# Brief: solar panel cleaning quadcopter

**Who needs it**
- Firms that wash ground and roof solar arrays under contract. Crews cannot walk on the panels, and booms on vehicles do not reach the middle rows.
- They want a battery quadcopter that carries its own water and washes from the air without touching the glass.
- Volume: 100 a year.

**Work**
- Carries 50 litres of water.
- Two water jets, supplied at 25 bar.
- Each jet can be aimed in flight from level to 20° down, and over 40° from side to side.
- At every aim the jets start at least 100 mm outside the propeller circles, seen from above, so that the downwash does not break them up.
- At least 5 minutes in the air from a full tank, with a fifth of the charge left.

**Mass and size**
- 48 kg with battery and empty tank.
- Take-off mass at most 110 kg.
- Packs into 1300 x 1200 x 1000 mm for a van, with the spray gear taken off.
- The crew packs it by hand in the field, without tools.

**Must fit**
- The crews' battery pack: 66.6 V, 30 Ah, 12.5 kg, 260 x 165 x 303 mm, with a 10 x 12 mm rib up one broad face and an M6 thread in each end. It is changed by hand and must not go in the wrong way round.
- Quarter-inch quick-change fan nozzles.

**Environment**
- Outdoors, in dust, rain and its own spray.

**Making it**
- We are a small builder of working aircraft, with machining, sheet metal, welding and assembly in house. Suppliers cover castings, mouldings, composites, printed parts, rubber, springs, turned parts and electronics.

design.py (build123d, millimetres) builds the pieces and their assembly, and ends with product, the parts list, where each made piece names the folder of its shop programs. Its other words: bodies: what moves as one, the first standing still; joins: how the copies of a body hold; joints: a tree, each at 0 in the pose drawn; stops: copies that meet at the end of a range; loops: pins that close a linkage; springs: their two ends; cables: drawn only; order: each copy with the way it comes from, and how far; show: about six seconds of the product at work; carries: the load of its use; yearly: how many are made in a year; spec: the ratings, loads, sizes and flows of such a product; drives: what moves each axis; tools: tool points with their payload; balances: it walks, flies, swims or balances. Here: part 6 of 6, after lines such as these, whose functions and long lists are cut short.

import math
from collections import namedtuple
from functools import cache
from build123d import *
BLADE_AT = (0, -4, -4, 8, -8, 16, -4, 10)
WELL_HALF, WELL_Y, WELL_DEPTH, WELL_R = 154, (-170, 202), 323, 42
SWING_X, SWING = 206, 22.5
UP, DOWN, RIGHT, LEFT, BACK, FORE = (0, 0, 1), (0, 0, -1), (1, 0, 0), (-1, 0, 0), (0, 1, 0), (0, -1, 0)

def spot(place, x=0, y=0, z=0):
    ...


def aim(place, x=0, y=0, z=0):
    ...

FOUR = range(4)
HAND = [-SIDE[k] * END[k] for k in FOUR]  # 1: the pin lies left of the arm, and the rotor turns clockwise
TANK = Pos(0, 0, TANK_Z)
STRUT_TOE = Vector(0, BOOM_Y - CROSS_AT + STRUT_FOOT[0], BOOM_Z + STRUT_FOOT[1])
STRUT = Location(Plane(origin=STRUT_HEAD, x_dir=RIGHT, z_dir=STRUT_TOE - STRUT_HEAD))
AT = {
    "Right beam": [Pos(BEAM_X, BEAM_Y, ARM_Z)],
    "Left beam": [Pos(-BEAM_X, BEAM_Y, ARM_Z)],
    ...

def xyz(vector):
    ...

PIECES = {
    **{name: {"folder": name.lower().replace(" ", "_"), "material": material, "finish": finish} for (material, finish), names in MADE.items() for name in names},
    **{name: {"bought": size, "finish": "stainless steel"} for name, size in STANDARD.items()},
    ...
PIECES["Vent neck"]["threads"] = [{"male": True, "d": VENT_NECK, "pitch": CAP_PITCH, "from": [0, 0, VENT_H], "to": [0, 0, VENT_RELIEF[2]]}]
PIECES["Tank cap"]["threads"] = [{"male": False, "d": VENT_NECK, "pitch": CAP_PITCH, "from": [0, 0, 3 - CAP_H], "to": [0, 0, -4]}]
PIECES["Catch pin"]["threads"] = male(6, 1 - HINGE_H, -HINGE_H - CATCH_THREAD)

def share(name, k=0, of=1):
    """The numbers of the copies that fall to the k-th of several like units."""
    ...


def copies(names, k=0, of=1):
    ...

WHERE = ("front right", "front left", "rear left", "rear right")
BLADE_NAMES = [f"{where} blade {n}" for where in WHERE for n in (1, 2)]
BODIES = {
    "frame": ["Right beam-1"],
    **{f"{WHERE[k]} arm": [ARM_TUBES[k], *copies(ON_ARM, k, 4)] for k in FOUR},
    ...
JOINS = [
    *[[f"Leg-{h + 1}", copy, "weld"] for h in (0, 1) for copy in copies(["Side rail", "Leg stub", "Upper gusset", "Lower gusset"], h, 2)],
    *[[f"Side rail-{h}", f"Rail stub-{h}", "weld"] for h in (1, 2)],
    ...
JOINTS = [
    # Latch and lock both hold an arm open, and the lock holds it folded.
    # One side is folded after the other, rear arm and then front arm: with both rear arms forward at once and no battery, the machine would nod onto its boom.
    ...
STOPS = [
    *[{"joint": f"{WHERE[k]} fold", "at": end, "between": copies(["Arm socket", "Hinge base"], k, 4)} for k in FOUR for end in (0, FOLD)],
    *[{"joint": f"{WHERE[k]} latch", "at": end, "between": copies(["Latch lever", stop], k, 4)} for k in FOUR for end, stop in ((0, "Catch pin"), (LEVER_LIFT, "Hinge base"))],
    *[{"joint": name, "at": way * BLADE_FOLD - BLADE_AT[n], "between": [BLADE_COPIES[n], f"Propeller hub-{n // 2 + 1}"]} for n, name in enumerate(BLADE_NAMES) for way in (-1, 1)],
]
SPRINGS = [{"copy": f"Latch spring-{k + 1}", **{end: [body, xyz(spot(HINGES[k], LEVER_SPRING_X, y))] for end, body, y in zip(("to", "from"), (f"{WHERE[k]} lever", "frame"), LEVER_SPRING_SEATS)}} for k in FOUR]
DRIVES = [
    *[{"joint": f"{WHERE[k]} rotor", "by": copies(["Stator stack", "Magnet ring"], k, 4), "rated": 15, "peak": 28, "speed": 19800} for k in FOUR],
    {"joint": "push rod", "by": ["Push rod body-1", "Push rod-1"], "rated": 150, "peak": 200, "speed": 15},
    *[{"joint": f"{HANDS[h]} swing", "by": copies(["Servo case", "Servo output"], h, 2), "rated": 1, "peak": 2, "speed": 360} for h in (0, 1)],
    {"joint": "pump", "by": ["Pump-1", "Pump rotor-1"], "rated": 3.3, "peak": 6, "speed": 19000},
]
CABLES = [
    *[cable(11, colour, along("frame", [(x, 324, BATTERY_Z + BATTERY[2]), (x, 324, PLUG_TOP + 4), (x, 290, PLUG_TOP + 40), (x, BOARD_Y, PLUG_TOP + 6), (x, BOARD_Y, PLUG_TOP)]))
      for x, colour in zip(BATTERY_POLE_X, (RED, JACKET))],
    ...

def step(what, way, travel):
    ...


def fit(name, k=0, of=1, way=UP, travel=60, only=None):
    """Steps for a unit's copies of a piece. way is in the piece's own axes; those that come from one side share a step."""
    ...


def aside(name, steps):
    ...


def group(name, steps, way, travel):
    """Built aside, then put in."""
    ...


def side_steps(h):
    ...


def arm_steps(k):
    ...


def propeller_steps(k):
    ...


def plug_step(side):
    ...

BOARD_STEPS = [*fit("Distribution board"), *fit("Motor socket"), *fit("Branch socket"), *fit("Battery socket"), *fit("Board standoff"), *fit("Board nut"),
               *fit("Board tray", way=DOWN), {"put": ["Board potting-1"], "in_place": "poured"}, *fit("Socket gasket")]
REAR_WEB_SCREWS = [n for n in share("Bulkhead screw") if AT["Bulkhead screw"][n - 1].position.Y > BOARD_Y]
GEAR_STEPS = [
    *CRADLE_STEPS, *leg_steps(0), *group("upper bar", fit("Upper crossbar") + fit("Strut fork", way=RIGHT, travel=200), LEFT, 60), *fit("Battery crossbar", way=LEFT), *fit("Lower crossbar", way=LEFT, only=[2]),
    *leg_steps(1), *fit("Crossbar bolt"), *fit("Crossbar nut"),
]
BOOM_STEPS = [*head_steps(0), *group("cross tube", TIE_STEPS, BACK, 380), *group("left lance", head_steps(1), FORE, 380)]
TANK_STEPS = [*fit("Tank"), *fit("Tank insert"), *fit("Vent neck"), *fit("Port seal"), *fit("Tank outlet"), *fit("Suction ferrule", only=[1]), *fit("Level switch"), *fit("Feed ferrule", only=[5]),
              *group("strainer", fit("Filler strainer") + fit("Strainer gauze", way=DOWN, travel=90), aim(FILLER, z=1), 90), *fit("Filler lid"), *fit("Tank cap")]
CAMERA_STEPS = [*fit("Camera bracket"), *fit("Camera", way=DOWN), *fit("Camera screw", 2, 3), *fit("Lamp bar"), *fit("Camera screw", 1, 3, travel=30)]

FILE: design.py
CHIN_STEPS = [*fit("Nose chin"), *group("camera", CAMERA_STEPS, DOWN, 60), *fit("Camera screw", 0, 3), *fit("Nose gasket")]
ORDER = [
    {"put": ["Front floor plate-1"]}, *side_steps(0), *side_steps(1), *fit("Rear floor plate", way=DOWN, travel=90), *fit("Floor plate screw"),
    *fit("Bulkhead", travel=90, only=[1, 2]), *fit("Lead grommet"), *fit("Loom grommet"), *fit("Radio aerial", 0, 2), *fit("Aerial nut", 0, 2, travel=90),
    *fit("Tray buffer", travel=90), *fit("Tray screw", 0, 2), *fit("Avionics tray", travel=90), *fit("Tray screw", 1, 2),
    step(copies(["Flight controller", "Radio unit", "Bus hub", "Converter"]), UP, 60),
    *fit("Front top plate"), *group("rear deck", fit("Rear top plate") + fit("Radio aerial", 1, 2) + fit("Aerial nut", 1, 2), UP, 40), *fit("Top plate screw"), *fit("Tenon screw"),
    *fit("Bulkhead screw", only=[n for n in share("Bulkhead screw") if n not in REAR_WEB_SCREWS]), step(copies(["RTK receiver", "RTK aerial"]), UP, 40),
    *group("landing gear", GEAR_STEPS, DOWN, 100), *fit("Saddle cap", way=DOWN, travel=25), *fit("Leg bolt", travel=70),
    step(copies(["Right battery guide", "Left battery guide"]), BACK, 200), *fit("Guide screw"), *fit("Shelf bolt", travel=330), *fit("Shelf nut"),
    *[one for k in FOUR for one in arm_steps(k)],
    *fit("Tank pad"), *group("tank", TANK_STEPS, UP, 420), *[{"put": copies([name]), "path": [[0, 0, -60], [400, 0, 0]]} for name in ("Tank bracket", "Bracket screw")], *fit("Tank screw", travel=30),
    *group("boom", BOOM_STEPS, FORE, 80), *fit("Tee screw"), {"put": copies(["Tee nut"], 0, 2), "path": [[0, 0, 7], [0, -80, 0]]}, *fit("Tee nut", 1, 2, travel=30),
    *fit("Strut clamp screw", travel=30), *fit("Strut clamp nut"), step(["Push rod body-1", "Push rod-1"], aim(STRUT, 0, 1), 40),
    *fit("Strut pin"), *fit("Strut pin nut"), *fit("Rod pin"), *fit("Rod pin nut"),
    *group("chin", CHIN_STEPS, FORE, 150), *fit("Chin screw"), *fit("Nose cover", travel=90), *fit("Cover front screw"), *fit("Cover rear screw"),
    {"put": ["Pump lid-1"], "path": [[0, -280, 0], [0, -62, -40], [450, 0, 0]]}, *fit("Lid screw"),
    # The potted board slides in from behind and is lifted to the deck. The leads, threaded with their plugs on, are plugged in, and the rear bulkhead shuts the bay.
    aside("board", BOARD_STEPS), {"put": ["@board"], "path": [[0, 0, -25.5], [0, 100, 0]]}, *fit("Socket screw"), *fit("Board screw"),
    *[plug_step(side) for side in (1, -1)], step(["Bulkhead-3"], BACK, 30), *fit("Bulkhead screw", only=REAR_WEB_SCREWS),
    *fit("Battery", travel=340), *fit("Battery screw", travel=20), *fit("Battery plug"), *[one for k in FOUR for one in propeller_steps(k)],
]


def flight(turns, rod_out, swing):
    rotors = {f"{WHERE[k]} rotor": -HAND[k] * 360 * turns for k in FOUR}
    flung_out = {name: -turn for name, turn in zip(BLADE_NAMES, BLADE_AT)}
    return {"move": {**rotors, **flung_out, "pump": 360 * turns, "push rod": rod_out, "right swing": swing, "left swing": -swing}, "seconds": 1, "steady": True}


TANK_LITRES, THRUST, JET = 50, 270, 12
product = {
    "name": "Solar panel cleaning quadcopter",
    "yearly": 100,
    "pieces": PIECES,
    "bodies": BODIES,
    "joins": JOINS,
    "joints": JOINTS,
    "stops": STOPS,
    "loops": [{"between": ["rod", "boom"], "at": xyz(STRUT_TOE), "axis": [1, 0, 0]}],
    "springs": SPRINGS,
    "drives": DRIVES,
    "tools": [{"on": "Tank-1", "at": xyz(spot(TANK, 0, sum(WELL_Y) / 2, -100)), "payload_kg": TANK_LITRES},
              *[{"on": f"Nozzle-{h + 1}", "at": xyz(spot(AT["Nozzle"][h], z=33)), "payload_kg": 0} for h in (0, 1)]],
    "balances": True,
    "cables": CABLES,
    "order": ORDER,
    "carries": [{"on": ["Tank-1"], "newtons": 10 * TANK_LITRES}, {"on": copies(["Propeller hub"]), "newtons": 4 * THRUST, "way": [0, 0, 1]}],
    "spec": {
        "grams": 48000,  # with battery and empty tank
        "volts": 66.6,
        "loads": [{"on": f"Nozzle-{h}", "newtons": JET, "way": [0, 1, 0]} for h in (1, 2)],
        "flows": [{"of": "water", "bar": 25, "in": xyz(spot(tail, z=18)), "out": xyz(spot(nozzle, z=31)), "bore": 1.8} for tail, nozzle in zip(AT["Hose tail"], AT["Nozzle"])],
    },
    "show": [flight(n + 1, rod_out, swing) for n, (rod_out, swing) in enumerate(((20, SWING), (45, -SWING), (70, SWING), (45, -SWING), (20, SWING), (0, 0)))],
}
